**Background**

We are a contract manufacturer that welds nuts and brackets to sheet parts for car makers. We build and maintain the welding stations in our own plants. We need an automatic projection welding machine: an operator loads a blank by hand, and the machine positions it, welds it and delivers it.

**Goals**

- Weld force 12 kN and weld current 35 kA; nominal welding power 140 kVA.
- One weld of up to 0.3 s every 10 s.
- First work: steel blanks 100 x 40 mm, at least 1 mm thick and at most 15 mm high once welded. Later tooling carries work of up to 3 kg.
- At least 80 mm clear between the open electrodes.
- Welding height 900 to 1,100 mm, for standing work.
- Lower tools vary in height by 8 mm either way. Set-up must take this up.
- Finished parts leave at one side, into a bin with its rim at 600 mm.
- The operating panel is used at the loading side and moves clear for set-up.

**Constraints**

- 20 machines a year, at no more than EUR 60,000 each in parts and labour.
- Floor space 1.7 m wide and 2.4 m deep, not counting the operating panel; height 3.0 m.
- At most 1,500 kg, moved by a truck with forks 150 x 50 mm.
- Supplies: 400 V three-phase fused at 125 A, air at 6 bar, and cooling water at 3 bar and 20 L/min.
- Tooling fits T-slots to DIN 650, size 12, 60 mm apart.
- Press-shop air, with weld spatter.
- Openings in the guarding to ISO 13857. No powered guard may press on a person with more than 75 N (ISO 14120). Electrical equipment to EN 60204-1.

---

**What 12 kN and 35 kA ask for**

The force acts for moments, but it must not tilt the electrodes. The current heats by its mean square: 35 kA x √(0.3/10) = 6.1 kA. Conductors are sized for that, and the frame for stiffness rather than strength.

**A frame that is open on three sides**

A four-column press across a 700 span would see only 12 x 0.7 / 4 = 2.1 kN·m. Its columns would stand where the blank is pushed in, clamped and thrown out. I choose a C-frame with the weld axis 480 in front of the column, which makes 12 x 0.48 = 5.8 kN·m.

The upper arm has two 8 mm cheeks, 685 high at the root. They see 5.8 kN·m / (2 x 8 x 685²/6) = 4.6 MPa. The knee below has four 8 mm ribs, 350 high at the root, at about 8 MPa. Stresses this low keep the bending small; the tilt of the electrodes is to be measured.

At 20 a year a casting would have to carry its pattern. The frame is laser-cut S235, welded, and then faced only where alignment matters: arm face, knee top, knee flange and the knee's seats on the column. Between the base webs and the deck's folded sides are fork pockets, 174 wide and 64 high.

**Taking up different tool heights**

The knee slides 10 up or down on two keys, lifted by an M12 jack screw. Eight M16 screws at 45 kN each then hold it by 8 x 45 x 0.15 = 54 kN of friction, against 12 kN. Everything tied to the knee must follow it, so the lower bus bar and the chute's stay have slotted holes.

**Pressing and following the collapse**

A servo screw that gives full force at 150 mm/s needs 12 kN x 0.15 m/s = 1.8 kW, with its drive and gearing. An air cylinder of 200 bore gives 31,416 mm² x 0.6 MPa = 18.8 kN directly, and is regulated down to 12 at 3.8 bar. One of 160 bore would give 12.1 kN, which leaves almost nothing for seal friction and pressure lost in the regulator. The larger one fits the 220 wide shelf but takes more air. The cost aim decides for air, and the height limit lets the cylinder stand in line above the ram.

It is a double-stroke type: 60 of retraction for loading, 40 for working, and 25 to spare for follow-up and wear. Projections collapse faster than a large piston follows, so a preloaded urethane spring sits between rod and ram. The rod's collar floats 2 mm all round, which leaves the guiding to the rails alone.

The ram is 7075 aluminium, to keep the following mass down. Two size 25 rails run in four carriages. With the load 40 off centre, at the electrode's edge, each carriage takes 12 x 40/175/2 = 1.4 kN, against a rating of 26.5 kN. A pilot-operated check valve in the lower port holds the ram when air fails.

**Getting the current there**

In the pulse, 35 kA at up to 9 V is 315 kVA, well above the nominal 140. A single-phase machine would draw 315,000/400 = 788 A from two phases. A medium-frequency inverter spreads the load over three, at 455 A for 0.3 s. With the duty that is 79 A effective, within a 125 A supply. Two 70 kVA transformer-rectifiers stand side by side in the column, close behind the throat.

The upper conductor must bend with the ram, so it is 48 copper foils of 0.2 x 180. The lower one is a folded bar of 180 x 10. At 6.1 kA they carry 3.5 and 3.4 A/mm² between their bolted ends. Brass platens hold the T-slots; laminate plates and sleeves insulate them from the frame.

Electrodes are water-cooled CuCr1Zr, bought hardened. Even if all 315 kW x 0.03 = 9.5 kW went into the water, 20 L/min would warm by 7 K. Five parallel branches serve the tools, transformers and inverter.

**Placing, clearing and delivering the blank**

Three guided air cylinders of 25 bore stand round the electrodes, with 295 N each at 6 bar. Sliding 3 kg of work takes about 10 N. The locator pushes the blank against the resting ejector, the clamp pushes it against a back stop, and the locator withdraws before current flows. Laminate pads run 0.4 above the lower electrode. The plates under clamp and ejector are faced, because their thickness sets that gap.

The ejector's 150 stroke carries the blank onto a chute that falls at 22 degrees. Its PTFE liner lets dry steel slide. The chute ends 690 above the floor.

**Keeping hands out and spatter in**

A light curtain alone stops no spatter. Swinging doors would sweep the operator's place. A door that rises behind a fixed fascia needs only height: raised, its skin ends at 2,305.

Two 25-bore cylinders lift it with 245 N at 2.5 bar, against a weight of about 139 N. To close it, 2.2 bar on the rod sides adds 181 N: 181 + 139 - 245 = 75 N, less friction. Check valves hold the door if air fails. It closes only while the curtain is clear and both start buttons are held, and welding needs it proved shut.

The guard is slotted 6063 profile with clear polycarbonate panes. It needs sawing, drilling, tapping and routing, but no welding jig. Where the chute passes through, a light grid would be tripped by every part. A pane with a tongue between the chute's walls leaves a slot 18 high instead. The work passes with 3 to spare, and ISO 13857 accepts up to 20 at this distance. The pane rests on the chute and moves with the knee.

Left open, the front below the sill would be a hole of 1,190 x 560, with the electrodes about half a metre away round the table's edge. A fixed pane closes it. It lies in front of the door valve and is notched for the junction box and the buttons' cables, which leaves slots 18 high under the sill. The lowest rails are 230 above the floor, and any slot over 180 lets a whole body through. So the front pane, and aluminium skirts at the sides and rear, reach down to 175. The pane is taken off to reach the knee's bolts, and where forks enter from the front.

**Panel, cables and hoses**

The panel hangs on a hollow arm that swings through 120 degrees, with its cable inside. The arm's bracket lies on the guard's corner, but its flange is bolted to the column and takes the arm's moment there. Power and control gear sit in a cabinet on the column's right side. Water hoses are blue for supply and red for return. Those to the ram hang in free loops.

**Assembly and service**

The welded frame is faced, painted and set on its mounts. Transformers and terminals follow, then the knee. The head is built on a bench, aligned with the electrodes, doweled and bolted to the arm. The guard goes together as a unit and is pushed round the welder; then come fixture, door, panes, skirts, cabinet and panel.

Each electrode is held by three M8 screws. The table is open at the rear, so the lower holder slides back and lifts out. Five covers open the column.

**Check against the brief**

- Force: met. A full 6 bar on the piston gives 18.8 kN, which leaves 6.8 kN for seal friction and pressure lost in the regulator.
- Power: met, 2 x 70 kVA. Current: to be tested; 35 kA takes 35,000 x 9/500 = 630 A of the inverter's 800.
- Cycle: to be tested. Door, head, ejector and weld take 3.9 + 1.3 + 1.5 + 0.3 = 7.0 s in sequence, leaving 3.0 s for loading, locating, clamping, squeeze and hold.
- Blank: size met, up to 15 high; its slide through the outlet is to be tested. Higher work must be taken out at the door, because the outlet slot must not grow.
- Work of 3 kg: to be tested with each tool; the slides have force in hand.
- Electrode opening: met, 100, or 90 with the knee fully up, against 80.
- Welding height: met, 990 to 1,010 where 900 to 1,100 is allowed. Tool height: met at the electrodes, 10 either way for the 8 asked; the fixture moves with the knee, so its pads, locator toe and rest must suit each tool. Those for other tool heights are still to be drawn.
- Bin: met, 680 at the lowest knee, over a rim at 600.
- Panel: met, its arm swings through 120 degrees.
- Floor and height: met, about 1.44 x 2.11 m and 2.70 m high, within 1.7 x 2.4 m and 3.0 m.
- Mass: about 1,300 kg by estimate; to be weighed. Forks: met, 150 x 50 in pockets of 174 x 64.
- Supplies: electrical load met, 79 A effective of 125; air pressure at the weld cylinder and water flow through the branches to be tested.
- T-slots: met, three of size 12 to DIN 650 in each platen, 60 apart.
- Door force: at the limit of 75 N before friction; to be measured, and the 2.2 bar that closes the door set lower if it is more.
- ISO 13857: missed. The front pane and the skirts close the front and the gap at the floor, but the reach over the 1,850 high sides is to be worked out from the standard's table, and the sides raised as far as it asks, with the panel's arm lifted clear of the right one.
- EN 60204-1: separate earth terminals are provided; earthing and insulation are to be tested.
- Press-shop air and spatter: to be tested; the cabinet door has a gasket, and sheet covers shield the fixture's cylinders.
- Cost: not costed; parts and labour must be added up against EUR 60,000 before release. The air drives, welded plate and sawn profiles serve it.

One trade-off remains: shunt and bus bar suit this 3 % duty, not the transformers' full duty.

The model below still has the sides at 1,850. I will not release it for building until their height is worked out and drawn in.

design.py (build123d, millimetres) builds the pieces and their assembly, and ends with product, the parts list, where each made piece names the folder of its shop programs. Its other words: bodies: what moves as one, the first standing still; joins: how the copies of a body hold; joints: a tree, each at 0 in the pose drawn; after: joints that move first; holds_by: the pair that keeps a setting, or hand, or load; flexible: thin and springy; stops: copies that meet at the end of a range; followers: pushed along until they touch; springs: their two ends; cables: drawn only; order: each copy with the way it comes from, and how far; show: about six seconds of the product at work; carries: the load of its use; yearly: how many are made in a year; spec: the ratings, loads, sizes and flows of such a product; drives: what moves each axis; tools: tool points with their payload; tolerances: datums, sizes and fits that matter, by piece. Part 1 of 6:

FILE: design.py
"""Guarded automatic projection welding station: 140 kVA medium-frequency DC, 12 kN, 35 kA."""
import math
from contextlib import contextmanager
from functools import cache

from build123d import *


# Base
BASE_HALF, BASE_Y0, BASE_Y1 = 375, 380, 2020
DECK_Z, DECK_T, DECK_R = 200, 6, 8
SOLE_Z, SOLE_T, SOLE_L, SOLE_X1 = 120, 10, 280, 465
WEB_X, MOUNT_X = 189, 425
GUSSET_X, GUSSET_L, GUSSET_H, GUSSET_T = 340, 250, 125, 10

# Column
COLUMN_HALF, COLUMN_Y0, COLUMN_Y1, COLUMN_TOP = 360, 960, 1900, 1990
FRONT_T, SIDE_T, ROOF_T = 16, 8, 5
HATCH_W, HATCH_H, HATCH_Y, HATCH_Z, HATCH_LAP = 500, 650, 1570, (725, 1595), 30
SHEET_T = 1.5
SHELF_Z, SHELF_L = 1005, 385
TRANSFORMER_X, TRANSFORMER_Y0, TRANSFORMER_L = 158, 980, 360
TRANSFORMER_FOOT_X, TRANSFORMER_FOOT_Y = 92, (60, 330)
THROAT_HALF, THROAT_T, THROAT_Z0 = 345, 10, 980
THROAT_SCREW_X, THROAT_SCREW_Z = 320, (1010, 1240)
HOSE_WAY_X, HOSE_WAY_Z, HOSE_WAY_D, ROOF_WAY_D = 130, 850, 50, 40

# Upper arm
ARM_HALF, ARM_Y, ARM_FACE_T, ARM_Z0, ARM_ROOT_Z, ARM_FLARE = 195, 600, 20, 1395, 1305, 22
CHEEK_X, ARM_WEB_Z = 182, (1442, 1974)  # the lower web clears the shunt with the ram retracted
CHEEK_HOLE_AT, CHEEK_HOLE_Z = 118, (1480, 1545)
FLARE = math.radians(ARM_FLARE)
CHEEK_Y = ARM_Y + ARM_FACE_T + SIDE_T * math.sin(FLARE)
CHEEK_L = (COLUMN_Y0 - CHEEK_Y) / math.cos(FLARE)

# Knee
KNEE_HALF, KNEE_Y0, KNEE_Z, KNEE_T, KNEE_NOSE_Z = 305, 340, 720, 20, 488
SEAT_X, SEAT_T, KEY, KEY_SINK, KEYWAY, KEY_X, KEY_UP = (260, 350), 10, (12, 8, 50), 5, (12.1, 3.3), 290, 150  # keys to DIN 6885
FLANGE_HALF, FLANGE_Z0, FLANGE_Y, SEAT_Y = 360, 340, COLUMN_Y0 - SEAT_T - KNEE_T, COLUMN_Y0 - SEAT_T
FLANGE_Z, FLANGE_H, TOOLING_X = (FLANGE_Z0 + KNEE_Z) / 2, KNEE_Z - FLANGE_Z0, (60, 240)
KNEE_BOLT_X, KNEE_BOLT_Z, KNEE_SET = 328, [FLANGE_Z + 94 * (k - 1.5) for k in range(4)], 10
RIB_X = (110, KNEE_HALF - SIDE_T / 2)  # the inner ribs
JACK_Z, JACK_SIZE, JACK_BOLT_X, JACK_OUT, JACK_L = 312, (110, 30, 40), 36, 22, 60

# Head
AXIS_Y, WELD_Z, WORK_STROKE, RETRACT = 480, 1000, 40, 60
HEAD_Z0, HEAD_Z1, HEAD_HALF, HEAD_T = 1400, 2000, 190, 25
HEAD_Y = ARM_Y - HEAD_T
HEAD_BOLT_X, HEAD_BOLT_Z, DOWEL_Z = 152, [1430 + 86 * k for k in range(7)], 1731
HOOD_HALF, HOOD_Y0, HOOD_T, HOOD_LIP, HOOD_SEAM = 105, 345, 2, 25, 80
HOOD_SCREW_X, HOOD_SCREW_Z = 120, (1620, 1790, 1960)
RAM_HALF, RAM_NOSE, RAM_Y0, RAM_Y1, RAM_Z0, RAM_L = 60, 16, 395, 535, 1305, 480
RAIL_X, RAIL_L, RAIL_Z, RAIL_PITCH, RAIL_HOLES, CARRIAGE_Z = 32, 400, 1585, 60, 7, (1495, 1670)
# Rail width, height, screw, counterbore depth; carriage height, width, length, hole pitch, thread depth
GUIDE_25, GUIDE_15 = (23, 22, 6, 9, 40, 48, 84, 35, 8), (15, 15, 4, 5.3, 28, 34, 61, 26, 5)
STAY_X, STAY_T, STAY_L, STAY_H = 86, 20, 170, 260
STAY_BACK_SCREWS, STAY_TOP_SCREWS = (55, 130, 225), (55, 135)
CAP_W, CYLINDER_SHELF_T, TIE_ROD, TIE_ROD_L = 220, 30, 88, 525
CYLINDER_Z, CYLINDER_L, CYLINDER_BORE = HEAD_Z1 + CYLINDER_SHELF_T, 455, 200
CAP_T, CYLINDER_CAPS, PISTON_T = 35, (0, 190, 420), 30  # 125 of stroke: 25 are left for the follow-up spring and for wear
SHELF_SCREW_X, SHELF_SCREW_Y = 40, 587
SPRING_D, SPRING_FREE, SPRING_L, COLLAR_T, NECK_L, TOMMY_D, TOMMY_AT = 50, 32, 30, 12, 28, 6.6, 8
ROD_D, ROD_THREAD, PLUNGER_TAIL, SPIGOT_D, SPIGOT_L = 40, 24, 30, 16.9, 18
BELL_D, BELL_BORE, BELL_FLANGE, BELL_PCD, BELL_LIP, FLOAT = 76, 64, 108, 92, 12, 2
COLLAR_D, BELL_MOUTH = BELL_BORE - 2 * FLOAT, ROD_D + 2 * FLOAT  # the rod floats sideways, so that only the rails guide the ram
SENSOR_X, SENSOR_Y, SENSOR_ARM_Z, SENSOR_ARM, SENSOR_SCREW, SENSOR_NOSE = -78, 425, 1590, (30, 50), 14, 22
SENSOR_TOP, SENSOR_WAY_Z = SENSOR_ARM_Z + 90, SENSOR_ARM_Z + 135
TOOL_T, TOOL_L, INSULATOR_T, RAM_SCREWS = 25, 260, 6, (35, 25)
SLEEVE_D, SLEEVE_L, SLEEVE_RIM, SLEEVE_RIM_T, SLEEVE_BORE = 13.8, 19, 22, 4, 10.5

# Weld circuit. T-slots to DIN 650, size 12
PLATEN_HALF, PLATEN_L, PLATEN_T, PLATEN_SCREWS = 95, 380, 60, (80, 105)
SLOT_X, SLOT_W, SLOT_NECK, SLOT_WIDE, SLOT_DEEP = 60, 12, 14, 20, 22
SLOTS, END_HOLE_AT = (-SLOT_X, 0, SLOT_X), 49
SLOT_STOP, SLOT_STOP_SCREWS, SLOT_STOP_EYE = (60, 38, 4), [(-20, -13), (20, -13)], (12, 9)
UPPER_FACE = RAM_Z0 - TOOL_T - INSULATOR_T - PLATEN_T
LOWER_FACE = KNEE_Z + INSULATOR_T + PLATEN_T
HOLDER_HALF, HOLDER_FOOT, HOLDER_FOOT_T, HOLDER_Y, HOLDER_TONGUE, HOLDER_BOLT_Y = 48, 73, 20, (-35, 40), 35, (-18, 22)
ELECTRODE_W, ELECTRODE_T, ELECTRODE_H, FRONT_PORT_X = 80, 30, 80, 24
ELECTRODE_SCREW_X, ELECTRODE_SCREW_AT, ELECTRODE_WATER_AT = (-25, 0, 25), 16, 50
UPPER_HOLDER_H = UPPER_FACE - ELECTRODE_H - WELD_Z - WORK_STROKE
LOWER_HOLDER_H = WELD_Z - ELECTRODE_H - LOWER_FACE
HOLDER_WATER_AT = HOSE_WAY_Z - LOWER_FACE
TERMINAL_HALF, TERMINAL_H, TERMINAL_T, TERMINAL_Y, TERMINAL_Z = 200, 110, 20, 940, (1080, 1200)
NOSE_HALF, NOSE_T, TERMINAL_BOLT_X, TERMINAL_BOLT_UP = 105, 60, (138, 178), 30
STRAP_W, STRAP_SCREW_X, STRAP_DROP, CLAMP_BAR = 180, (-60, 0, 60), 15, (35, 12)
SHUNT_T, SHUNT_R, SHUNT_Y, SHUNT_RISE_Y, SHUNT_TOP, SHUNT_END = 12, 34, 645, 715, 1365, 44
SHUNT_ENDS = (SHUNT_Y + SHUNT_END / 2, UPPER_FACE + PLATEN_T + SHUNT_T / 2), (TERMINAL_Y - NOSE_T - SHUNT_T / 2, TERMINAL_Z[1] - STRAP_DROP + SHUNT_END / 2)
BUS_T, BUS_R, BUS_BOLT_Y = 10, 15, (665, 705)

# Fixture
WORK_L, WORK_W, WORK_H = 100, 40, 15  # the blank that the fixture is tooled for, of sheet 1 thick or more, and its greatest height once welded
STOP_SIZE, STOP_SCREW_X = (70, 20, 53), 14
STOP_Y = WORK_W / 2 + STOP_SIZE[1] / 2
REST_HALF, REST_Y0, REST_Y1, REST_T, REST_PILLARS = 39, 370, AXIS_Y - ELECTRODE_T / 2 - 1, 19.8, [(-25, 385), (25, 385)]
TABLE_HALF, TABLE_Y0, TABLE_Y1, TABLE_Z, TABLE_T = 300, 50, 600, 910, 12
LEGS = [(-150, 375), (150, 375), (-250, 578), (250, 578)]
SLIDE_Z, SLIDE_H, SLIDE_W, SLIDE_HOLE_Y, SLIDE_PLATE_T = 1016, 42, 93, 18.5, 15
PILLAR_L, PUSH_ROD_L, CLAMP_ROD_L, YOKE_OUT = SLIDE_Z - SLIDE_H / 2 - TABLE_Z - SLIDE_PLATE_T, 190, 150, 16
FINGER_W, FINGER_UP, FINGER_T, WASHER_SINK_D, WASHER_SINK, PIN_D, PIN_L, PIN_AT = 30, 14, 20, 19, 9, 2.5, 16, 6.5
TOE_L, TOE_TOP, TOE_GAP, CLAMP_SPARE = 16, -10, 0.4, 3  # the toes skim the electrode
EJECT_STROKE, LOCATE_STROKE, CLAMP_STROKE = 150, 100, 50
# The cylinders' front faces. At rest the ejector is the blank's end stop; locator and clamp stall on the blank before their strokes end
EJECT_X, LOCATE_X = -WORK_L / 2 - TOE_L - FINGER_T - PUSH_ROD_L - YOKE_OUT, 241
CLAMP_Y = AXIS_Y - WORK_W / 2 + CLAMP_SPARE - CLAMP_STROKE - TOE_L - FINGER_T - CLAMP_ROD_L - YOKE_OUT
COVER_Y0, COVER_Y1, LEFT_COVER, RIGHT_COVER = 420, 560, (-610, -118, 911, 1103), (187, 560, TABLE_Z + PILLAR_L, 1113)
BOX_HALF, BOX_Y0, BOX_Y1, BOX_TOP, BOX_SCREW_Y = 115, 105, 300, 1065, (55, 140)
COVER_Y = (COVER_Y0 + COVER_Y1) / 2
COVER_SEAM_Z = 1060  # the left cover is too deep to fold in one: its back is welded on
LEFT_PLATE_SCREWS = [(x, y) for x in (-275, -150) for y in (440, 540)]
FRONT_PLATE_SCREWS = [(x, y) for x in (-80, 80) for y in (135, 270)]
EJECT_WAY, CLAMP_WAY, LOCATE_WAY = (-375, 538), (-70, 325), (330, 538)
RIGHT_PILLARS = [(x, 542) for x in (208, 245, 282)]
HEAD_BLOCK, HEAD_BLOCK_UP, JAW_D, JAW_L, JAW_UP = (62, 60, 30), 4, 28, 30, 22
LOCATOR_TOE, LOCATOR_TOE_T, LOCATOR_TOE_SCREW = (36, 21, 83), 8, 9
CHUTE_X0, CHUTE_X1, CHUTE_END_Z, CHUTE_Y, CHUTE_W, CHUTE_WALL, CHUTE_FALL = 42, 745, 690, 440, 150, 40, 22
CHUTE_FOOT_T, CHUTE_FOOT_W, CHUTE_SCREW_Y, CHUTE_TAB = 4, 140, 55, 32
CHUTE_FOOT_AT, CHUTE_SLANT = 120, 1 / math.cos(math.radians(CHUTE_FALL))
LINER, COUNTERSINK_D = (690, 143, 4), 9.4

# Guard: 40 series profile, slot 8
GRID, LIP, POST_WALL = 40, 4.5, 9
GUARD_HALF, GUARD_DEPTH, GUARD_TOP, POST_TOP, POST_Z0, FOOT_PLATE_T = 675, 1040, 1850, 2350, 100, 15
POST_X, SIDE_X, OPENING, REAR_Y = GUARD_HALF - GRID, GUARD_HALF - GRID / 2, GUARD_HALF - 2 * GRID, GUARD_DEPTH - GRID / 2
LOW_RAIL_Z, TOP_RAIL_Z, SILL_Z, HEAD_RAIL_Z = 250, GUARD_TOP - GRID / 2, 870, POST_TOP - GRID / 2
MID_RAIL_Z, CHUTE_RAIL_Z, MID_POST_Y, SHORT_POST_Y = {-1: 740, 1: 655}, 885, 540, 300
TIE_Z = (500, 1100, 1700)  # guard to column
PANE_T, PANE_GAP, PANE_OUT, CLIP_HOLE, CLIP_INSET = 5, 2, 8, 14, 50
OUTLET_SLOT = WORK_H + 3  # square to the liner: a slot to ISO 13857 table 4, which passes the work but no hand
OUTLET_T, OUTLET_OUT, OUTLET_LAP, OUTLET_END_LAP, OUTLET_PLAY, OUTLET_SLIT, OUTLET_R = 6, 4, 10, 1, 0.5, 10, 4
OUTLET_X = SIDE_X + OUTLET_OUT - OUTLET_T  # the chute's fall lays the pane against the outer lips of its slots
CURTAIN_WAY_Z, CURTAIN_WAY_D = 955, 7.8
SKIRT_Z0, SKIRT_T = 175, 3  # a gap of more than 180 at the floor would let a whole body through
SIDE_SKIRT, REAR_SKIRT = (550, 980, (-360, 0, 360)), (527, 294, (-80, 80))  # middle, length, screws
FRONT_PANE_HALF, FRONT_PANE_TOP = 632, 864
FRONT_PANE_NOTCHES = [(-400, -312, 812), (286, 530, 812), (478, 592, 747)]  # from x, to x, from z: start button, start and stop buttons, junction box
FASCIA_HALF, FASCIA_Z0, FASCIA_Z1, TRIM_W = 677, 1617, 2349, 10
FASCIA_SCREW_X, FASCIA_SCREW_Z, FASCIA_SMALL_Z = 638, [1646 + 224 * k for k in range(4)], [1677 + 205 * k for k in range(4)]
NAME_PLATE, NAME_PLATE_Z = (300, 205, 1), 1998
CURTAIN_Z0, CURTAIN_Z1, CURTAIN_W, CURTAIN_OUT, CURTAIN_SCREW_Z = 870, 1597, 70, 50, (-300, 0, 300)
CURTAIN_L, CURTAIN_T, CURTAIN_Z = 680, 13, 1245  # the beams reach down to the sill, behind the button boxes
BUTTON_BOX, BUTTON_BOX_X, BUTTON_BOX_Y, BUTTON_BOX_Z = (76, 72, 74), (-356, 330, 412), -52, 858
JUNCTION_BOX, JUNCTION_X, BOX_LID, BOX_SCREW, BUTTON_BRACKET_T = (104, 78, 70), 535, 20, 20, 4
JUNCTION_Y, JUNCTION_Z, JUNCTION_TAB_T = (GRID + JUNCTION_BOX[2]) / 2, SILL_Z - GRID - JUNCTION_BOX[1] / 2, 3
TOWER_X, TOWER_D, TOWER_TIER, TOWER_SCREW = -564, 60, 62, 16
POLE_D, POLE_L, TOWER_BODY_L, TOWER_RING = 18, 52, 100, 7

# Door
DOOR_HALF, DOOR_Z0, DOOR_Z1, DOOR_Y, DOOR_T, DOOR_TRAVEL = 592, 1592, 2305, 12, 4, 680
DOOR_BAR, DOOR_BAR_HALF, EDGE_X, EDGE_PITCH, EDGE_T = 20, 550, 292, 142, 5
DOOR_SCREW_X = [side * EDGE_X + EDGE_PITCH * k for side in (-1, 1) for k in range(-2, 3)]
GUIDE_X, GUIDE_Z0, GUIDE_L, GUIDE_PITCH, GUIDE_HOLES = 573, 1088, 1160, 3 * RAIL_PITCH, 7  # a screw in every third hole
ANGLE_T, ANGLE_SCREW_Z = 6, (-480, -160, 160, 480)
DOOR_CARRIAGE_Z = (1815, 2212)
LIFT_X, LIFT_Y, LIFT_Z, LIFT_BRACKET_T, LUG_T, LUG_SCREW_X = 615, 112, 1465, 4, 6, (512, 536)
LUG_Z, LIFT_SCREW_Z = LIFT_Z + DOOR_TRAVEL + 33, (-30, -70)
LIFT_REEDS, LIFT_PORTS, LIFT_BOSS, LIFT_HOSE, LIFT_TIES = (-32, -32 - DOOR_TRAVEL), (-8.5, -55.5 - DOOR_TRAVEL), 17, 28, (-135, -180)
DOOR_BAR_Z = (DOOR_Z0 + DOOR_BAR / 2, LUG_Z - DOOR_BAR / 2)
DOOR_VALVE_X, DOOR_SWITCH_Z, SWITCH_SCREW = -480, 960, 35
MAGNET, MAGNET_X, MAGNET_Z, MAGNET_SCREW = (18, 50, 26), 540, DOOR_SWITCH_Z + DOOR_TRAVEL, 18  # face to face with the switch, 4 apart

# Pendant
PENDANT_X, PENDANT_Z, PENDANT_W, PENDANT_H, PENDANT_D, WALL = 980, 1456, 324, 346, 120, 46
PANEL_T, PANEL_SUNK, PANEL_LAP, PENDANT_WAY_D = 3, 4, 4.5, 24
SCREEN, SCREEN_CUT, SCREEN_UP, DISPLAY = (271, 213), (260, 202), 30, (224, 130)
BUTTON_X, BUTTON_DOWN = [50 * k - 125 for k in range(6)], 121
HANDLE_D, HANDLE_OUT, HANDLE_BACK, HANDLE_SCREW, RIVET_NUT_D, RIVET_NUT_RIM = 18, 50, 29, 163, 9, 0.5
BEAM, BEAM_L, BEAM_ANGLE, BEAM_Z, BEAM_INSET, SOCKET_REACH, BEAM_R, BEAM_LAND = (45, 60, 3), 1095, 21, 1945, 35, 105, 5, 8
SWIVEL_D, SWIVEL_PCD, SWIVEL_BORE, ADAPTER_T, ARM_SWING, PENDANT_SWING = 84, 68, 32, 10, 120, 150
PENDANT_TOP = PENDANT_Z + PENDANT_H / 2 + WALL
DROP_Z0, DROP_Z1, DROP_SCREW_Z, BEAM_SCREW_AT, TUBE_SCREW = PENDANT_TOP + 32, 1905, (1720, 1752, 1880), 80, 12
BEAM_WAY = Vector(math.sin(math.radians(BEAM_ANGLE)), -math.cos(math.radians(BEAM_ANGLE)))
ROOT = Vector(PENDANT_X, PENDANT_D / 2) - BEAM_WAY * BEAM_L
ADAPTER_SCREWS = [(SIDE_X, 920), (SIDE_X, 975), (545, REAR_Y), (610, REAR_Y)]
ANCHOR_Y, ANCHOR_H, ANCHOR_FOOT, ANCHOR_R, ANCHOR_BOLT_Y, ANCHOR_BOLT_Z = (980, 1250), 134, 80, 12, (1010, 1220), (1922, 1966)

# Cabinet
CABINET_Y, CABINET_Z, CABINET_W, CABINET_H, CABINET_D, CABINET_T, CABINET_RIM = 1630, 750, 680, 936, 345, 2, 35
LID_W, LID_H, LID_D, LOCK_Y, LOCK_UP, HINGE_UP, LID_SWING = 660, 910, 20, -275, 300, 330, 110
HINGE_X, HINGE_Y, HINGE_SCREWS, HINGE_LEAF = CABINET_D + LID_D + 6, CABINET_W / 2 + 6, (45, 62), 15
EARTH_BAR, EARTH_AT, EARTH_BOLT, EARTH_PITCH, LUG_PALM_T, LUG_TUBE, LUG_REACH = (140, 20, 14), (92, 360), 60, 28, 2, 7.5, 23.5
GEAR_PLATE, STUD_L, STUD_WASHER_T, STUD_NUT_H, CABINET_BOLTS = (600, 860, 3), 45, 2, 8.4, [(y, z) for y in (-280, 230) for z in (-410, 410)]
CABINET_WAYS, GLANDS = [(80, 250), (80, -130), (80, 180)], [(70, 220, 50), (150, -250, 20)]
# Place on the gear plate, and half the pitch of the corner screws
INVERTER, BREAKER, CONTACTOR, BOARD = (-130, 130, 125, 240), (220, 290, 35, 88), (220, 60, 35, 75), (95, 30, 40, 75)
MODULES = {"Power supply": -220, "PLC": -103, "Control breaker": -5, "Safety relay": 40, "Terminal strip": 165}
PAD_T, BOND_AT, LUG_STACK, ISOLATOR_X = 6, 73, 2.5, 62
GEAR_GAP = STUD_NUT_H + 2 * STUD_WASHER_T
GEAR_X, WAY_D = COLUMN_HALF + CABINET_T + GEAR_GAP + GEAR_PLATE[2], 50
BOARD_SIZE, BOARD_BANK, STANDOFF_L, HAT_RAIL_UP, HAT_RAIL_L, HAT_SCREWS = (90, 160, 1.6), 37, 10, -270, 560, (-270, 0, 270)

# Air and water. Branches are G1/4, mains G1/2 and the door cylinders' ports G1/8, to ISO 228
AIR_PORT, AIR_PORT_PITCH = 9.73, 0.907
PORT, PORT_DRILL, PORT_PITCH, PORT_DEPTH = 13.16, 11.8, 1.337, 12
MAIN, MAIN_DRILL, MAIN_PITCH, MAIN_DEPTH = 20.96, 19, 1.814, 16
MANIFOLD, MANIFOLD_Y, MANIFOLD_Z, MANIFOLD_BORE_UP, MANIFOLD_SCREW = (50, 45, 240), 1160, 1700, -5, (14, 100)
MANIFOLD_X, MANIFOLD_PORTS = COLUMN_HALF - SIDE_T - MANIFOLD[0] / 2, [40 * k for k in range(-2, 3)]
TANK_Y, TANK_FEET, WELD_VALVE_Y, AIR_SET_Y, AIR_SET_Z, ISLAND_Y, ISLAND_Z = 1200, (150, 115), 780, 1190, 1860, 640, 590
VALVE_SCREW, AIR_SET_SCREWS = 70, [(-30, 45), (30, 45)]
DUMP_X, DUMP_Y, REGULATOR_Y, REGULATOR_Z = 170, 860, 1170, 1480
BOSS_D, BOSS_L, BANJO_UP, BANJO_REACH, CHECK_VALVE_L, FLOW_CONTROL_L = 30, 20, 23, 36, 68, 54
LIFT_REGULATOR_W, CLOSING_REGULATOR_W = 35, 28
ROOF_WAY, WATER_WAY_X, ELBOW_UP, ELBOW_REACH = (0, 1450), 310, 13, 26

# ISO metric threads: pitch, and clearance hole to ISO 273
PITCH = {3: 0.5, 4: 0.7, 5: 0.8, 6: 1, 8: 1.25, 10: 1.5, 12: 1.75, 16: 2, 24: 2, PORT: PORT_PITCH, MAIN: MAIN_PITCH, AIR_PORT: AIR_PORT_PITCH}
CORE = {3: 2.5, 4: 3.3, 5: 4.2, 6: 5, 8: 6.8, 10: 8.5, 12: 10.2, 16: 14, PORT: PORT_DRILL, MAIN: MAIN_DRILL}
CLEAR = {3: 3.4, 4: 4.5, 5: 5.5, 6: 6.6, 8: 9, 10: 11, 12: 13.5, 16: 17.5}
SINK = {4: 7.5, 5: 9.5, 6: 11, 8: 14.5, 10: 17.5, 12: 20}

RIGHT, LEFT, BACK, FRONT, UP, DOWN = (Vector(v) for v in ((1, 0, 0), (-1, 0, 0), (0, 1, 0), (0, -1, 0), (0, 0, 1), (0, 0, -1)))
CUT = Mode.SUBTRACT


# ---------------------------------------------------------------- Features that many pieces share

def at(x=0, y=0, z=0, up=UP, along=None):
    """A place whose z axis points along up, and whose x axis points along `along`."""
    return Plane((x, y, z), along if along is not None else BACK if abs(up.X) > 0.1 else RIGHT, up).location


def both(v, middle=0):
    return (middle - v, middle + v)


def grid(xs, ys):
    return [(x, y) for x in xs for y in ys]


def corners(dx, dy, x=0, y=0):
    return grid(both(dx, x), both(dy, y))


def row(pitch, count, middle=0):
    return [middle + pitch * (k - (count - 1) / 2) for k in range(count)]


def ring(pcd, start=45, x=0, y=0):
    return [(x + pcd / 2 * math.cos(math.radians(start + a)), y + pcd / 2 * math.sin(math.radians(start + a))) for a in range(0, 360, 90)]


def on(points, z, up=UP):
    return [at(x, y, z, up) for x, y in points]


def facing(points, y, up=FRONT):
    return [at(x, y, z, up) for x, z in points]


def beside(points, x, up):
    return [at(x, y, z, up) for y, z in points]


def datum(u, v):
    """A sketch plane that takes the station's own sizes, with the piece's origin at u, v."""
    return Plane((-u, -v, 0))


def rect(x0, x1, y0, y1, r=0, mode=Mode.ADD):
    with Locations(((x0 + x1) / 2, (y0 + y1) / 2)):
        if r:
            RectangleRounded(abs(x1 - x0), abs(y1 - y0), r, mode=mode)
        else:
            Rectangle(abs(x1 - x0), abs(y1 - y0), mode=mode)


def circles(d, points):
    with Locations(*points):
        Circle(d / 2, mode=CUT)


def block(x0, x1, y0, y1, z0, z1, mode=Mode.ADD):
    with Locations(((x0 + x1) / 2, (y0 + y1) / 2, (z0 + z1) / 2)):
        Box(abs(x1 - x0), abs(y1 - y0), abs(z1 - z0), mode=mode)


def disc(d, z0, z1, places=(Location(),), mode=Mode.ADD):
    with Locations(*[place * Pos(0, 0, (z0 + z1) / 2) for place in places]):
        Cylinder(d / 2, abs(z1 - z0), mode=mode)


def hexagon(flats, z0, z1, mode=Mode.ADD):
    with BuildSketch(Plane.XY.offset(z0)) as outline:
        RegularPolygon(flats / 2, 6, major_radius=False)
    extrude(outline.sketch, z1 - z0, mode=mode)


def slab(w, h, r, z0, z1, mode=Mode.ADD):
    with BuildSketch(Plane.XY.offset(z0)) as outline:
        RectangleRounded(w, h, r)
    extrude(outline.sketch, z1 - z0, mode=mode)


def holes(d, depth, places):
    disc(d, -depth, 0, places, CUT)


def tapped(size, depth, places):
    """Blind threads, drilled three pitches deeper."""
    holes(size, depth, places)
    holes(CORE[size], depth + math.ceil(3 * PITCH[size]), places)


def counterbored(size, depth, places, sink=None):
    holes(CLEAR[size], depth, places)
    holes(SINK[size], sink or size + 1, places)


def waterway(half, z):
    """A drilling along x with a G1/4 port at each end."""
    ends = [at(half, 0, z, RIGHT), at(-half, 0, z, LEFT)]
    holes(PORT_DRILL, 2 * half, ends[:1])
    holes(PORT, PORT_DEPTH, ends)


def strip(points, t, r=None):
    """The section of folded sheet about its middle line, with inside radius r (one, or one for each bend)."""
    radii, points = r if isinstance(r, list) else [r or t] * len(points), [Vector(p) for p in points]
    ways = [(b - a).normalized() for a, b in zip(points, points[1:])]
    sides = [Vector(-w.Y, w.X) for w in ways]
    mitres = [m * (t / 2) for m in (sides[0], *((a + b) / (1 + a.dot(b)) for a, b in zip(sides, sides[1:])), sides[-1])]
    with BuildSketch() as section:
        Polygon(*[p - m for p, m in zip(points, mitres)], *[p + m for p, m in zip(points, mitres)][::-1], align=None)
        for p, m, a, b, r in zip(points[1:], mitres[1:], ways, ways[1:], radii):
            turn = math.copysign(1, a.cross(b).Z)
            fillet(section.vertices().sort_by_distance(p + m * turn)[0], r)
            fillet(section.vertices().sort_by_distance(p - m * turn)[0], r + t)
    return section.sketch


def channel(half, depth, t, r=None):
    """A folded U by its outside sizes: the back on y = 0, the legs to y = depth."""
    x, y = half - t / 2, math.copysign(t / 2, depth)
    return strip([(-x, depth), (-x, y), (x, y), (x, depth)], t, r)


def hatch_screws(u, v):
    return grid(both(HATCH_W / 2 + HATCH_LAP / 2, u), row(HATCH_H / 2 - 20, 3, v))


def slide_holes(stroke):
    return grid((-15, -23 - stroke), both(SLIDE_HOLE_Y))


def cover_screws(cover):
    return (75, cover[1] - cover[0] - 75)


def chute_z(x):
    return CHUTE_END_Z + (CHUTE_X1 - x) * math.tan(math.radians(CHUTE_FALL))


def clips(w, h):
    """Where a pane's clips stand on the edges of its opening, and the way that each points."""
    levels = [*(both(round(h / 6)) if h > 600 else [0]), *(both(h / 2 - CLIP_INSET) if h > 300 else [])]
    return [(s * w / 2, v, (-s, 0)) for s in (-1, 1) for v in levels] + [(0, s * h / 2, (0, -s)) for s in (-1, 1) if w > 220]


TRANSFORMER_SCREWS = [(x + u, TRANSFORMER_Y0 + v) for x in both(TRANSFORMER_X) for u, v in grid(both(TRANSFORMER_FOOT_X), TRANSFORMER_FOOT_Y)]
# Side, then the opening: from y, to y, from z, to z
PANES = {"Left lower pane": [(-1, 2 * GRID, REAR_Y - 20, LOW_RAIL_Z + 20, MID_RAIL_Z[-1] - 20)],
         "Left upper pane": [(-1, 2 * GRID, MID_POST_Y - 20, MID_RAIL_Z[-1] + 20, TOP_RAIL_Z - 20), (-1, MID_POST_Y + 20, REAR_Y - 20, MID_RAIL_Z[-1] + 20, TOP_RAIL_Z - 20)],
         "Right lower pane": [(1, 2 * GRID, REAR_Y - 20, LOW_RAIL_Z + 20, MID_RAIL_Z[1] - 20)],
         "Right front pane": [(1, 2 * GRID, MID_POST_Y - 20, CHUTE_RAIL_Z + 20, TOP_RAIL_Z - 20)],
         "Right back pane": [(1, MID_POST_Y + 20, REAR_Y - 20, MID_RAIL_Z[1] + 20, TOP_RAIL_Z - 20)],
         "Chute pane": [(1, 2 * GRID, SHORT_POST_Y - 20, MID_RAIL_Z[1] + 20, CHUTE_RAIL_Z - 20)]}
REAR_RAIL_L, SIDE_RAIL_L = POST_X - COLUMN_HALF - GRID, GUARD_DEPTH - 3 * GRID
REAR_PANE_X, REAR_PANE_Z, REAR_PANE_H = POST_X - REAR_RAIL_L / 2, (LOW_RAIL_Z + TOP_RAIL_Z) / 2, TOP_RAIL_Z - LOW_RAIL_Z - GRID
CHUTE_FOOT_X = (CHUTE_FOOT_AT, GUARD_HALF + CHUTE_FOOT_T / 2)
# The way of the slots, then the screws in them
FRONT_PANE_SCREWS = [(RIGHT, grid((-400, 0, 400), [LOW_RAIL_Z]) + grid((-520, -150, 150), [SILL_Z - GRID / 2])), (UP, grid(both(POST_X - GRID / 2), (400, 700)))]
LINER_SCREWS, OUTLET_SCREWS = (grid([(x - CHUTE_X0) * CHUTE_SLANT + CHUTE_TAB / 2], both(CHUTE_SCREW_Y)) for x in CHUTE_FOOT_X)
SHELF_SCREWS = grid(both(STAY_X), [HEAD_Y - AXIS_Y - u for u in STAY_TOP_SCREWS]) + grid(both(SHELF_SCREW_X), [SHELF_SCREW_Y - AXIS_Y])
WELD_PORTS = [at(0, CAP_W / 2 + BOSS_L, z + CAP_T / 2, BACK, UP) for z in CYLINDER_CAPS]  # lift, weld and retraction
TERMINAL_BOLTS = [p for x in TERMINAL_BOLT_X for p in corners(x, TERMINAL_BOLT_UP)]
LOWER_PORTS = [at(FRONT_PORT_X, -ELECTRODE_T / 2, ELECTRODE_WATER_AT, FRONT, LEFT), at(-ELECTRODE_W / 2, 0, ELECTRODE_WATER_AT, LEFT)]
NAME_PLATE_SCREWS = corners(NAME_PLATE[0] / 2 - 8, NAME_PLATE[1] / 2 - 8)
DOOR_CARRIAGE_SCREWS = [p for x, z in grid(both(GUIDE_X), DOOR_CARRIAGE_Z) for p in corners(GUIDE_15[7] / 2, GUIDE_15[7] / 2, x, z)]
SCREEN_CLAMPS = corners(90, SCREEN_CUT[1] / 2 - 0.5)
SHELL_HINGE_SCREWS = grid([HINGE_X - u for u in HINGE_SCREWS], both(HINGE_UP, -HINGE_LEAF))
LID_HINGE_SCREWS = grid([HINGE_Y - u for u in HINGE_SCREWS], both(HINGE_UP, HINGE_LEAF))
YOKE_SCREWS = grid(both(SLIDE_HOLE_Y + 2), [14])
GEAR_SCREWS = [p for u, v, du, dv in (INVERTER, BREAKER, CONTACTOR) for p in corners(du, dv, u, v)]
BOARD_SCREWS = grid(both(BOARD[2]), row(BOARD[3], 3))
EARTH_BOLTS, EARTH_TERMINALS = grid(both(EARTH_BOLT), [0]), grid(row(EARTH_PITCH, 4), [0])
JUNCTION_GLANDS = [at(-JUNCTION_BOX[0] / 2, 0, JUNCTION_BOX[2] / 2, LEFT), at(up=DOWN)]
JUNCTION_SCREWS = on(grid(both(BOX_SCREW), [(JUNCTION_BOX[1] + GRID) / 2]), JUNCTION_Y - GRID - JUNCTION_TAB_T, DOWN)
CORNER_SCREWS = [(-10, 14), (14, -10)]
PENDANT_SCREWS = [p for u, v in CORNER_SCREWS for p in corners(PENDANT_W / 2 + u, PENDANT_H / 2 + v)]


# ---------------------------------------------------------------- Welded frame

def make_deck():
    with BuildPart() as piece:
        extrude(Plane.XZ * channel(BASE_HALF, SOLE_Z + SOLE_T - DECK_Z, DECK_T, DECK_R), (BASE_Y1 - BASE_Y0) / 2, both=True)
    return piece.part


def make_base_web():
    with BuildPart() as piece:
        block(0, BASE_Y1 - BASE_Y0, 0, DECK_Z - DECK_T - SOLE_Z - SOLE_T, 0, DECK_T)
    return piece.part


def make_base_end():
    with BuildPart() as piece:
        block(*both(WEB_X), 0, DECK_Z - DECK_T - SOLE_Z, 0, DECK_T)
    return piece.part


def make_sole():
    with BuildPart() as piece:
        with BuildSketch(datum(MOUNT_X, 0)) as outline:
            rect(WEB_X, SOLE_X1, *both(SOLE_L / 2))
            fillet(outline.vertices().group_by(Axis.X)[-1], 15)
            circles(CLEAR[16], [(MOUNT_X, 0)])
        extrude(amount=SOLE_T)
    return piece.part


def make_gusset():
    with BuildPart() as piece:
        with BuildSketch():
            Polygon((0, 0), (0, GUSSET_H), (-15, GUSSET_H), (-GUSSET_L, 10), (-GUSSET_L, 0), align=None)
        extrude(amount=GUSSET_T)
    return piece.part


def make_column_front():
    with BuildPart() as piece:
        with BuildSketch(datum(0, DECK_Z)):
            rect(*both(COLUMN_HALF), DECK_Z, COLUMN_TOP)
            rect(-250, 250, FLANGE_Z0 + 60, KNEE_Z - 60, 40, CUT)
            rect(-215, 215, SHELF_Z + 10, TERMINAL_Z[1] + 70, 10, CUT)
            rect(-250, 250, ARM_WEB_Z[0] + 18, ARM_WEB_Z[1] - 45, 40, CUT)
            circles(HOSE_WAY_D, grid(both(HOSE_WAY_X), [HOSE_WAY_Z]))
            circles(16, grid(both(KNEE_BOLT_X), KNEE_BOLT_Z))
            circles(12, grid(both(JACK_BOLT_X), [JACK_Z]))
            circles(6, grid(both(THROAT_SCREW_X), THROAT_SCREW_Z))
        extrude(amount=FRONT_T)
    return piece.part


def column_side(size, screws):
    with BuildPart() as piece:
        with BuildSketch(datum(COLUMN_Y0 + FRONT_T, DECK_Z)):
            rect(COLUMN_Y0 + FRONT_T, COLUMN_Y1, DECK_Z, COLUMN_TOP)
            for z in HATCH_Z:
                rect(*both(HATCH_W / 2, HATCH_Y), *both(HATCH_H / 2, z), 40, CUT)
                circles(5, hatch_screws(HATCH_Y, z))
            circles(8, grid([REAR_Y], TIE_Z))
            circles(CLEAR[6], grid(both(MANIFOLD_SCREW[1], MANIFOLD_Y), [MANIFOLD_Z + MANIFOLD_SCREW[0]]))
            circles(size, screws)
        extrude(amount=SIDE_T)
    return piece.part


def make_column_left_side():
    return column_side(6, [(y + u, z + v) for y, z in ((AIR_SET_Y, AIR_SET_Z), (REGULATOR_Y, REGULATOR_Z)) for u, v in AIR_SET_SCREWS])


def make_column_right_side():
    return column_side(10, [(CABINET_Y + y, CABINET_Z + z) for y, z in CABINET_BOLTS] + grid(ANCHOR_BOLT_Y, ANCHOR_BOLT_Z))


def make_column_back():
    with BuildPart() as piece:
        with BuildSketch(datum(0, DECK_Z)):
            rect(*both(COLUMN_HALF), DECK_Z, COLUMN_TOP)
            for z in HATCH_Z:
                rect(*both(HATCH_W / 2), *both(HATCH_H / 2, z), 40, CUT)
                circles(5, hatch_screws(0, z))
            circles(ROOF_WAY_D, grid(both(WATER_WAY_X), [MANIFOLD_Z + MANIFOLD_BORE_UP]))
        extrude(amount=ROOF_T)
    return piece.part


def make_column_roof():
    with BuildPart() as piece:
        with BuildSketch(datum(0, COLUMN_Y0)):
            rect(*both(COLUMN_HALF), COLUMN_Y0, COLUMN_Y1 + ROOF_T)
            circles(CLEAR[8], corners(*TANK_FEET, 0, TANK_Y))
            circles(ROOF_WAY_D, [ROOF_WAY])
        extrude(amount=ROOF_T)
    return piece.part


def make_transformer_shelf():
    with BuildPart() as piece:
        with BuildSketch(datum(0, COLUMN_Y0 + FRONT_T)):
            rect(*both(COLUMN_HALF - SIDE_T), COLUMN_Y0 + FRONT_T, COLUMN_Y0 + FRONT_T + SHELF_L)
            circles(8, TRANSFORMER_SCREWS + [(0, TRANSFORMER_Y0 + TRANSFORMER_L)])  # the last takes the earth screw
        extrude(amount=SIDE_T)
    return piece.part


def make_arm_face():
    with BuildPart() as piece:
        with BuildSketch(datum(0, ARM_Z0)):
            rect(*both(ARM_HALF), ARM_Z0, COLUMN_TOP)
            rect(-120, 120, ARM_WEB_Z[0] + 18, ARM_WEB_Z[1] - 55, 20, CUT)
            circles(16, grid(both(HEAD_BOLT_X), HEAD_BOLT_Z))
            circles(10, grid(both(HEAD_BOLT_X), [DOWEL_Z]))
        extrude(amount=ARM_FACE_T)
    return piece.part


def make_arm_cheek():
    with BuildPart() as piece:
        with BuildSketch(datum(0, ARM_Z0)):
            Polygon((0, ARM_Z0), (CHEEK_L, ARM_ROOT_Z), (CHEEK_L, COLUMN_TOP), (0, COLUMN_TOP), align=None)
            circles(25, grid([CHEEK_HOLE_AT], CHEEK_HOLE_Z))
        extrude(amount=SIDE_T)
    return piece.part


def make_arm_web():
    with BuildPart() as piece:
        y0 = ARM_Y + ARM_FACE_T
        near, far = (CHEEK_X + (y - CHEEK_Y) * math.tan(FLARE) for y in (y0, COLUMN_Y0))
        with BuildSketch(datum(0, y0)):
            Polygon((-near, y0), (near, y0), (far, COLUMN_Y0), (-far, COLUMN_Y0), align=None)
            circles(6, grid(both(VALVE_SCREW), [WELD_VALVE_Y]) + grid(both(VALVE_SCREW, DUMP_X), [DUMP_Y]))  # for the valves; in the lower web they drain the arm
        extrude(amount=DECK_T)
    return piece.part


def make_knee_top():
    with BuildPart() as piece:
        with BuildSketch(datum(0, AXIS_Y)):
            rect(*both(KNEE_HALF), KNEE_Y0, FLANGE_Y)
            circles(SLEEVE_D + 0.7, corners(*PLATEN_SCREWS, 0, AXIS_Y))
            circles(12, LEGS)
        extrude(amount=KNEE_T)
    return piece.part


def make_knee_front():
    with BuildPart() as piece:
        block(*both(KNEE_HALF), 0, KNEE_Z - KNEE_T - KNEE_NOSE_Z, 0, DECK_T)
    return piece.part


def knee_rib(screws):
    with BuildPart() as piece:
        with BuildSketch(datum(FLANGE_Y, FLANGE_Z0)):
            Polygon((KNEE_Y0 + DECK_T, KNEE_NOSE_Z), (FLANGE_Y, FLANGE_Z0 + 10), (FLANGE_Y, KNEE_Z - KNEE_T), (KNEE_Y0 + DECK_T, KNEE_Z - KNEE_T), align=None)
            if screws:
                circles(6, screws)
        extrude(amount=SIDE_T)
    return piece.part


def make_knee_rib():
    return knee_rib([])


def make_knee_left_rib():
    return knee_rib(grid(both(VALVE_SCREW, ISLAND_Y), [ISLAND_Z]))


def make_knee_seat():
    with BuildPart() as piece:
        # Two are welded to the column and then faced together, parallel with the arm's face; one has its key above and the other below
        with BuildSketch(datum(0, FLANGE_Z)):
            rect(*SEAT_X, FLANGE_Z0 - KNEE_SET, KNEE_Z + KNEE_SET, 5)
            circles(CLEAR[16], grid([KNEE_BOLT_X], KNEE_BOLT_Z))
        extrude(amount=SEAT_T)
        with BuildSketch(Plane((KEY_X, KEY_UP, SEAT_T))):
            SlotOverall(KEY[2], KEY[0], rotation=90)
        extrude(amount=-KEY_SINK, mode=CUT)
    return piece.part


def make_knee_flange():
    with BuildPart() as piece:
        # The flange is too wide to face in one: it is two like halves, butt-welded
        with BuildSketch(datum(0, FLANGE_Z)):
            rect(0, FLANGE_HALF, FLANGE_Z0, KNEE_Z)
            for x in (0, 205):
                rect(*both(65, x), FLANGE_Z0 + 70, KNEE_Z - 70, 25, CUT)
            with Locations(*grid([KNEE_BOLT_X], KNEE_BOLT_Z)):
                SlotOverall(2 * KNEE_SET + 16, CLEAR[16], rotation=90, mode=CUT)
            circles(CLEAR[6], grid(TOOLING_X, both(KEY_UP, FLANGE_Z)))
        extrude(amount=KNEE_T)
        block(*both(KEYWAY[0] / 2, KEY_X), *both(FLANGE_H / 2), KNEE_T - KEYWAY[1], KNEE_T, CUT)
    return piece.part


def make_jack_block():
    with BuildPart() as piece:
        w, h, t = JACK_SIZE
        block(*both(w / 2), *both(h / 2), 0, t)
        holes(CLEAR[12], t, on(grid(both(JACK_BOLT_X), [0]), t))
        holes(12, h, [at(0, -h / 2, JACK_OUT, FRONT)])
    return piece.part


def make_service_cover():
    with BuildPart() as piece:
        with BuildSketch():
            RectangleRounded(HATCH_W + 2 * HATCH_LAP, HATCH_H + 2 * HATCH_LAP, 12)
            circles(6.6, hatch_screws(0, 0))
        extrude(amount=SHEET_T)
    return piece.part


def make_throat_plate():
    with BuildPart() as piece:
        with BuildSketch(datum(0, THROAT_Z0)):
            right = [(THROAT_HALF, THROAT_Z0), (THROAT_HALF, ARM_ROOT_Z - 35), (215, HEAD_Z0)]
            Polygon(*right, *[(-x, z) for x, z in right[::-1]], align=None)
            rect(-208, 208, TERMINAL_Z[0] - 62, TERMINAL_Z[1] + 62, 8, CUT)
            circles(7.5, grid(both(THROAT_SCREW_X), THROAT_SCREW_Z))
        extrude(amount=THROAT_T)
    return piece.part


# ---------------------------------------------------------------- Head

def make_head_plate():
    with BuildPart() as piece:
        with BuildSketch(datum(0, HEAD_Z0)):
            rect(*both(HEAD_HALF), HEAD_Z0, HEAD_Z1)
            circles(CLEAR[16], grid(both(HEAD_BOLT_X), HEAD_BOLT_Z))
            circles(10, grid(both(HEAD_BOLT_X), [DOWEL_Z]))
            circles(14, [(SENSOR_X, SENSOR_WAY_Z)])
        extrude(amount=HEAD_T)
        with Locations((0, -HEAD_Z0)):
            pitch = GUIDE_25[7] / 2
            counterbored(6, HEAD_T, on([p for x, z in grid(both(RAIL_X), CARRIAGE_Z) for p in corners(pitch, pitch, x, z)], 0, DOWN))
            counterbored(6, HEAD_T, on(grid([SENSOR_X], both(SENSOR_SCREW, SENSOR_ARM_Z)), 0, DOWN))
            counterbored(10, HEAD_T, on(grid(both(STAY_X), [HEAD_Z1 - v for v in STAY_BACK_SCREWS]), 0, DOWN))
            tapped(6, 12, on(grid(both(HOOD_SCREW_X), HOOD_SCREW_Z), HEAD_T))
        tapped(10, 24, facing(grid(both(SHELF_SCREW_X), [ARM_Y - SHELF_SCREW_Y]), HEAD_Z1 - HEAD_Z0, BACK))
    return piece.part


def make_shelf_stay():
    with BuildPart() as piece:
        with BuildSketch():
            Polygon((0, 0), (-STAY_L, 0), (-STAY_L, -50), (-45, -STAY_H), (0, -STAY_H), align=None)
        extrude(amount=STAY_T)
        tapped(10, 28, [at(0, -v, STAY_T / 2, RIGHT) for v in STAY_BACK_SCREWS])
        tapped(10, 24, [at(-u, 0, STAY_T / 2, BACK) for u in STAY_TOP_SCREWS])
    return piece.part


def make_cylinder_shelf():
    with BuildPart() as piece:
        with BuildSketch():
            rect(*both(CAP_W / 2), -CAP_W / 2, ARM_Y - AXIS_Y)
            circles(50, [(0, 0)])
            circles(16, corners(TIE_ROD, TIE_ROD))
        extrude(amount=CYLINDER_SHELF_T)
        counterbored(10, CYLINDER_SHELF_T, on(SHELF_SCREWS, CYLINDER_SHELF_T))
    return piece.part


def hood(side):
    with BuildPart() as piece:
        # The hood is too deep to fold in one: its left side is butt-welded on and ground flush
        x, y, lip = HOOD_HALF - HOOD_T / 2, HOOD_Y0 - HEAD_Y + HOOD_T / 2, HOOD_HALF + HOOD_LIP
        front = [(x, y), (-x, y)] if side > 0 else []
        extrude(strip([(side * lip, -HOOD_T / 2), (side * x, -HOOD_T / 2), *front, (-x, -HOOD_SEAM)], HOOD_T), HEAD_Z1 - HEAD_Z0 - 2, UP)
        holes(7.5, HOOD_T, facing(grid([side * HOOD_SCREW_X], [z - HEAD_Z0 for z in HOOD_SCREW_Z]), -HOOD_T))
    return piece.part


def make_head_cover():
    return hood(1)


def make_head_cover_side():
    return hood(-1)


def make_ram():
    with BuildPart() as piece:
        block(*both(RAM_HALF), RAM_Y0 - AXIS_Y, RAM_Y1 - AXIS_Y, 0, RAM_L)
        chamfer(piece.edges().filter_by(Axis.Z).group_by(Axis.Y)[0], RAM_HALF - RAM_NOSE)
        tapped(6, 14, facing(grid(both(RAIL_X), row(RAIL_PITCH, RAIL_HOLES, RAIL_Z - RAM_Z0)), RAM_Y1 - AXIS_Y, BACK))
        tapped(10, 28, on(corners(*RAM_SCREWS), 0, DOWN))
        tapped(8, 16, on(ring(BELL_PCD), RAM_L))
    return piece.part


def make_spring_bell():
    with BuildPart() as piece:
        disc(BELL_FLANGE, 0, BELL_LIP)
        disc(BELL_D, 0, SPRING_L + COLLAR_T + BELL_LIP)
        disc(BELL_BORE, 0, SPRING_L + COLLAR_T, mode=CUT)
        disc(BELL_MOUTH, 0, SPRING_L + COLLAR_T + BELL_LIP, mode=CUT)
        chamfer(piece.edges().group_by(Axis.Z)[-1].sort_by(SortBy.RADIUS)[-1:] + piece.edges().group_by(Axis.Z)[0], 1)
        holes(CLEAR[8], BELL_LIP, on(ring(BELL_PCD), BELL_LIP))
    return piece.part


def stud(d, length, thread, reach, socket=None):
    with BuildPart() as piece:
        # A round bar with a threaded tail below z = 0, a cross hole for the tommy bar that tightens it, and a tapped hole in its top
        relief = 2 * PITCH[thread]
        disc(d, 0, length)
        disc(thread - 1.6 * PITCH[thread], -relief, 0)
        disc(thread, -reach, -relief)
        chamfer(piece.edges().group_by(Axis.Z)[0], 1)
        chamfer(piece.edges().group_by(Axis.Z)[-1], 1)
        holes(TOMMY_D, d, [at(d / 2, 0, TOMMY_AT, RIGHT)])
        if socket:
            tapped(socket, 2 * socket + 4, [at(z=length)])
    return piece.part


def make_plunger():
    with BuildPart() as piece:
        add(stud(ROD_D, NECK_L + COLLAR_T, ROD_THREAD, PLUNGER_TAIL))
        disc(COLLAR_D, NECK_L, NECK_L + COLLAR_T)
        chamfer(piece.edges().group_by(Axis.Z)[-1], 1)
        disc(SPIGOT_D, NECK_L + COLLAR_T, NECK_L + COLLAR_T + SPIGOT_L)
    return piece.part

def make_tool_plate():
    with BuildPart() as piece:
        with BuildSketch():
            Rectangle(2 * PLATEN_HALF, TOOL_L)
            circles(SLEEVE_D + 0.7, corners(*PLATEN_SCREWS))
            circles(12, [(SENSOR_X, SENSOR_Y - AXIS_Y)])
        extrude(amount=TOOL_T)
        counterbored(10, TOOL_T, on(corners(*RAM_SCREWS), 0, DOWN))
    return piece.part


def make_sensor_arm():
    with BuildPart() as piece:
        w, h = SENSOR_ARM
        block(*both(w / 2), -SENSOR_NOSE, HEAD_Y - SENSOR_Y, *both(h / 2))
        holes(20.2, h, [at(z=h / 2)])
        holes(6, 14, [at(0, -SENSOR_NOSE, 0, FRONT)])
        tapped(6, 20, facing(grid([0], both(SENSOR_SCREW)), HEAD_Y - SENSOR_Y, BACK))
    return piece.part


# ---------------------------------------------------------------- Weld circuit

def make_insulating_plate():
    with BuildPart() as piece:
        with BuildSketch():
            Rectangle(2 * PLATEN_HALF, TOOL_L)
            circles(CLEAR[10], corners(*PLATEN_SCREWS))
        extrude(amount=INSULATOR_T)
    return piece.part


def make_insulating_sleeve():
    with BuildPart() as piece:
        disc(SLEEVE_RIM, 0, SLEEVE_RIM_T)
        disc(SLEEVE_D, -SLEEVE_L, 0)
        disc(SLEEVE_BORE, -SLEEVE_L, SLEEVE_RIM_T, mode=CUT)
    return piece.part


def make_platen():
    with BuildPart() as piece:
        y0, y1 = -TOOL_L / 2, PLATEN_L - TOOL_L / 2
        block(*both(PLATEN_HALF), y0, y1, -PLATEN_T, 0)
        for x in SLOTS:
            block(*both(SLOT_W / 2, x), y0, y1, -SLOT_DEEP, 0, CUT)
            block(*both(SLOT_WIDE / 2, x), y0, y1, -SLOT_DEEP, -SLOT_NECK, CUT)
        tapped(10, 25, on(corners(*PLATEN_SCREWS), -PLATEN_T, DOWN))
        tapped(10, 20, on(grid(STRAP_SCREW_X, [SHUNT_Y - AXIS_Y]), -PLATEN_T, DOWN))
        tapped(6, 12, facing(grid(both(SLOT_X), [-END_HOLE_AT]), y0))
        tapped(5, 10, facing(SLOT_STOP_SCREWS, y0))
    return piece.part


def make_slot_stop():
    with BuildPart() as piece:
        with BuildSketch():
            RectangleRounded(*SLOT_STOP[:2], 4)
            circles(CLEAR[5], SLOT_STOP_SCREWS)
            circles(11, [SLOT_STOP_EYE])
        extrude(amount=SLOT_STOP[2])
    return piece.part


def holder(height):
    with BuildPart() as piece:
        block(*both(HOLDER_FOOT), *HOLDER_Y, 0, HOLDER_FOOT_T)
        block(*both(HOLDER_HALF), *HOLDER_Y, 0, height)
        block(*both(HOLDER_HALF), ELECTRODE_T / 2, HOLDER_Y[1], height, height + HOLDER_TONGUE)
        holes(CLEAR[10], HOLDER_FOOT_T, on(grid(both(SLOT_X), HOLDER_BOLT_Y), 0, DOWN))
        holes(8, HOLDER_Y[1] - ELECTRODE_T / 2, facing(grid(ELECTRODE_SCREW_X, [height + ELECTRODE_SCREW_AT]), ELECTRODE_T / 2))
        waterway(HOLDER_HALF, HOLDER_WATER_AT)
    return piece.part


def make_upper_holder():
    return holder(UPPER_HOLDER_H)


def make_lower_holder():
    with BuildPart() as piece:
        add(holder(LOWER_HOLDER_H))
        tapped(5, 10, on(grid(both(STOP_SCREW_X), [STOP_Y]), LOWER_HOLDER_H + HOLDER_TONGUE))
    return piece.part


def electrode():
    with BuildPart() as piece:
        # Chromium-zirconium copper to ISO 5182 A2/2, cut from stock that is bought hardened
        block(*both(ELECTRODE_W / 2), *both(ELECTRODE_T / 2), 0, ELECTRODE_H)
        holes(CLEAR[8], ELECTRODE_T, facing(grid(ELECTRODE_SCREW_X, [ELECTRODE_SCREW_AT]), -ELECTRODE_T / 2))
    return piece.part


def make_upper_electrode():
    with BuildPart() as piece:
        add(electrode())
        waterway(ELECTRODE_W / 2, ELECTRODE_WATER_AT)
    return piece.part


def make_lower_electrode():
    with BuildPart() as piece:
        # Water enters at the front and leaves at the left, so that the work drops freely off the right end
        add(electrode())
        for port, depth in zip(LOWER_PORTS, (ELECTRODE_T / 2, ELECTRODE_W / 2 + FRONT_PORT_X + 7)):
            holes(PORT_DRILL, depth, [port])
        holes(PORT, 9, LOWER_PORTS)
    return piece.part


def make_back_stop():
    with BuildPart() as piece:
        w, t, h = STOP_SIZE
        block(*both(w / 2), *both(t / 2), 0, h)
        counterbored(5, h, on(grid(both(STOP_SCREW_X), [0]), h), 11)
    return piece.part


def make_terminal_bar():
    with BuildPart() as piece:
        block(*both(TERMINAL_HALF), *both(TERMINAL_H / 2), 0, TERMINAL_T)
        block(*both(NOSE_HALF), *both(TERMINAL_H / 2), 0, NOSE_T)
        holes(CLEAR[10], TERMINAL_T, on(TERMINAL_BOLTS, TERMINAL_T))
        tapped(10, 20, on(grid(STRAP_SCREW_X, [-STRAP_DROP]), NOSE_T))
        tapped(8, 18, [at(0, TERMINAL_BOLT_UP, 0, DOWN)])  # earths the weld circuit, at the lower bar only
    return piece.part


def make_clamp_bar():
    with BuildPart() as piece:
        w, t = CLAMP_BAR
        block(*both(STRAP_W / 2), *both(w / 2), 0, t)
        holes(CLEAR[10], t, on(grid(STRAP_SCREW_X, [0]), t))
    return piece.part


def make_bus_bar():
    with BuildPart() as piece:
        back, top = TERMINAL_Y - NOSE_T, TERMINAL_Z[0] - LOWER_FACE
        extrude(Plane.YZ * strip([(BUS_BOLT_Y[0] - 25 - back, BUS_T / 2), (-BUS_T / 2, BUS_T / 2), (-BUS_T / 2, top + 25)], BUS_T, BUS_R), STRAP_W / 2, both=True)
        holes(12.5, BUS_T, on(grid(both(SLOT_X), [y - back for y in BUS_BOLT_Y]), BUS_T))
        with BuildSketch(Plane.XZ):
            with Locations(*grid(STRAP_SCREW_X, [top - STRAP_DROP])):
                SlotCenterToCenter(2 * KNEE_SET, 12.5, rotation=90)  # the bar rises and falls with the knee
        extrude(amount=BUS_T, mode=CUT)
    return piece.part


def make_water_manifold():
    with BuildPart() as piece:
        w, h, length = MANIFOLD
        Box(w, h, length)
        ends = [at(0, MANIFOLD_BORE_UP, length / 2), at(0, MANIFOLD_BORE_UP, -length / 2, DOWN)]
        ports = beside(grid([MANIFOLD_BORE_UP], MANIFOLD_PORTS), -w / 2, LEFT)
        holes(MAIN_DRILL, length, ends[:1])
        holes(MAIN, MAIN_DEPTH, ends)
        holes(PORT, PORT_DEPTH, ports)
        holes(PORT_DRILL, w / 2, ports)
        tapped(6, 12, beside(grid(MANIFOLD_SCREW[:1], both(MANIFOLD_SCREW[1])), w / 2, RIGHT))
    return piece.part


# ---------------------------------------------------------------- Fixture

def make_table():
    with BuildPart() as piece:
        with BuildSketch(datum(0, AXIS_Y)):
            rect(*both(TABLE_HALF), TABLE_Y0, TABLE_Y1, 8)
            rect(*both(HOLDER_FOOT + 5), AXIS_Y + HOLDER_Y[0] - 8, TABLE_Y1 + 20, 8, CUT)  # the lower holder slides back in its slots and lifts out
            rect(185, TABLE_HALF + 20, *both(CHUTE_W / 2 + 5, CHUTE_Y), 8, CUT)
            circles(CLEAR[8], LEGS)
            circles(25, [CLAMP_WAY])
            circles(8, LEFT_PLATE_SCREWS + FRONT_PLATE_SCREWS + RIGHT_PILLARS + REST_PILLARS)
            circles(6, grid([CHUTE_FOOT_X[0] - GRID / 2], both(CHUTE_SCREW_Y, CHUTE_Y)))
        extrude(amount=TABLE_T)
    return piece.part


def make_table_leg():
    return stud(30, TABLE_Z - TABLE_T - KNEE_Z, 12, 18, 8)


def make_pillar():
    return stud(20, PILLAR_L, 8, 14, 6)


def pad_rod(length):
    with BuildPart() as piece:
        add(stud(20, length, 10, 14, 6))
        holes(PIN_D, PIN_L / 2, [at(0, PIN_AT, length)])  # drilled through the pad, once the rod is tight in its yoke
    return piece.part


def make_push_rod():
    return pad_rod(PUSH_ROD_L)


def make_clamp_rod():
    return pad_rod(CLAMP_ROD_L)


def make_locator_nose():
    return stud(JAW_D, JAW_L, 8, 12)


def slide_plate(cover, plain, threaded):
    with BuildPart() as piece:
        x0, x1 = cover[:2]
        with BuildSketch(datum(x0, COVER_Y)):
            rect(x0 + 3, x1 - 3, COVER_Y0 + SHEET_T, COVER_Y1 - SHEET_T)
            circles(*plain)
            circles(*threaded)
            circles(20, [EJECT_WAY if x0 < 0 else LOCATE_WAY])
        extrude(amount=SLIDE_PLATE_T)
        for way in (FRONT, BACK):
            tapped(4, 8, facing(grid(cover_screws(cover), [SLIDE_PLATE_T / 2]), way.Y * (COVER_Y1 - COVER_Y - SHEET_T), way))
    return piece.part


def make_ejector_plate():
    return slide_plate(LEFT_COVER, (CLEAR[8], LEFT_PLATE_SCREWS), (8, [(EJECT_X + u, AXIS_Y + v) for u, v in slide_holes(EJECT_STROKE)]))


def make_locator_plate():
    return slide_plate(RIGHT_COVER, (CLEAR[6], RIGHT_PILLARS), (6, [(LOCATE_X - u, AXIS_Y + v) for u, v in slide_holes(LOCATE_STROKE)]))
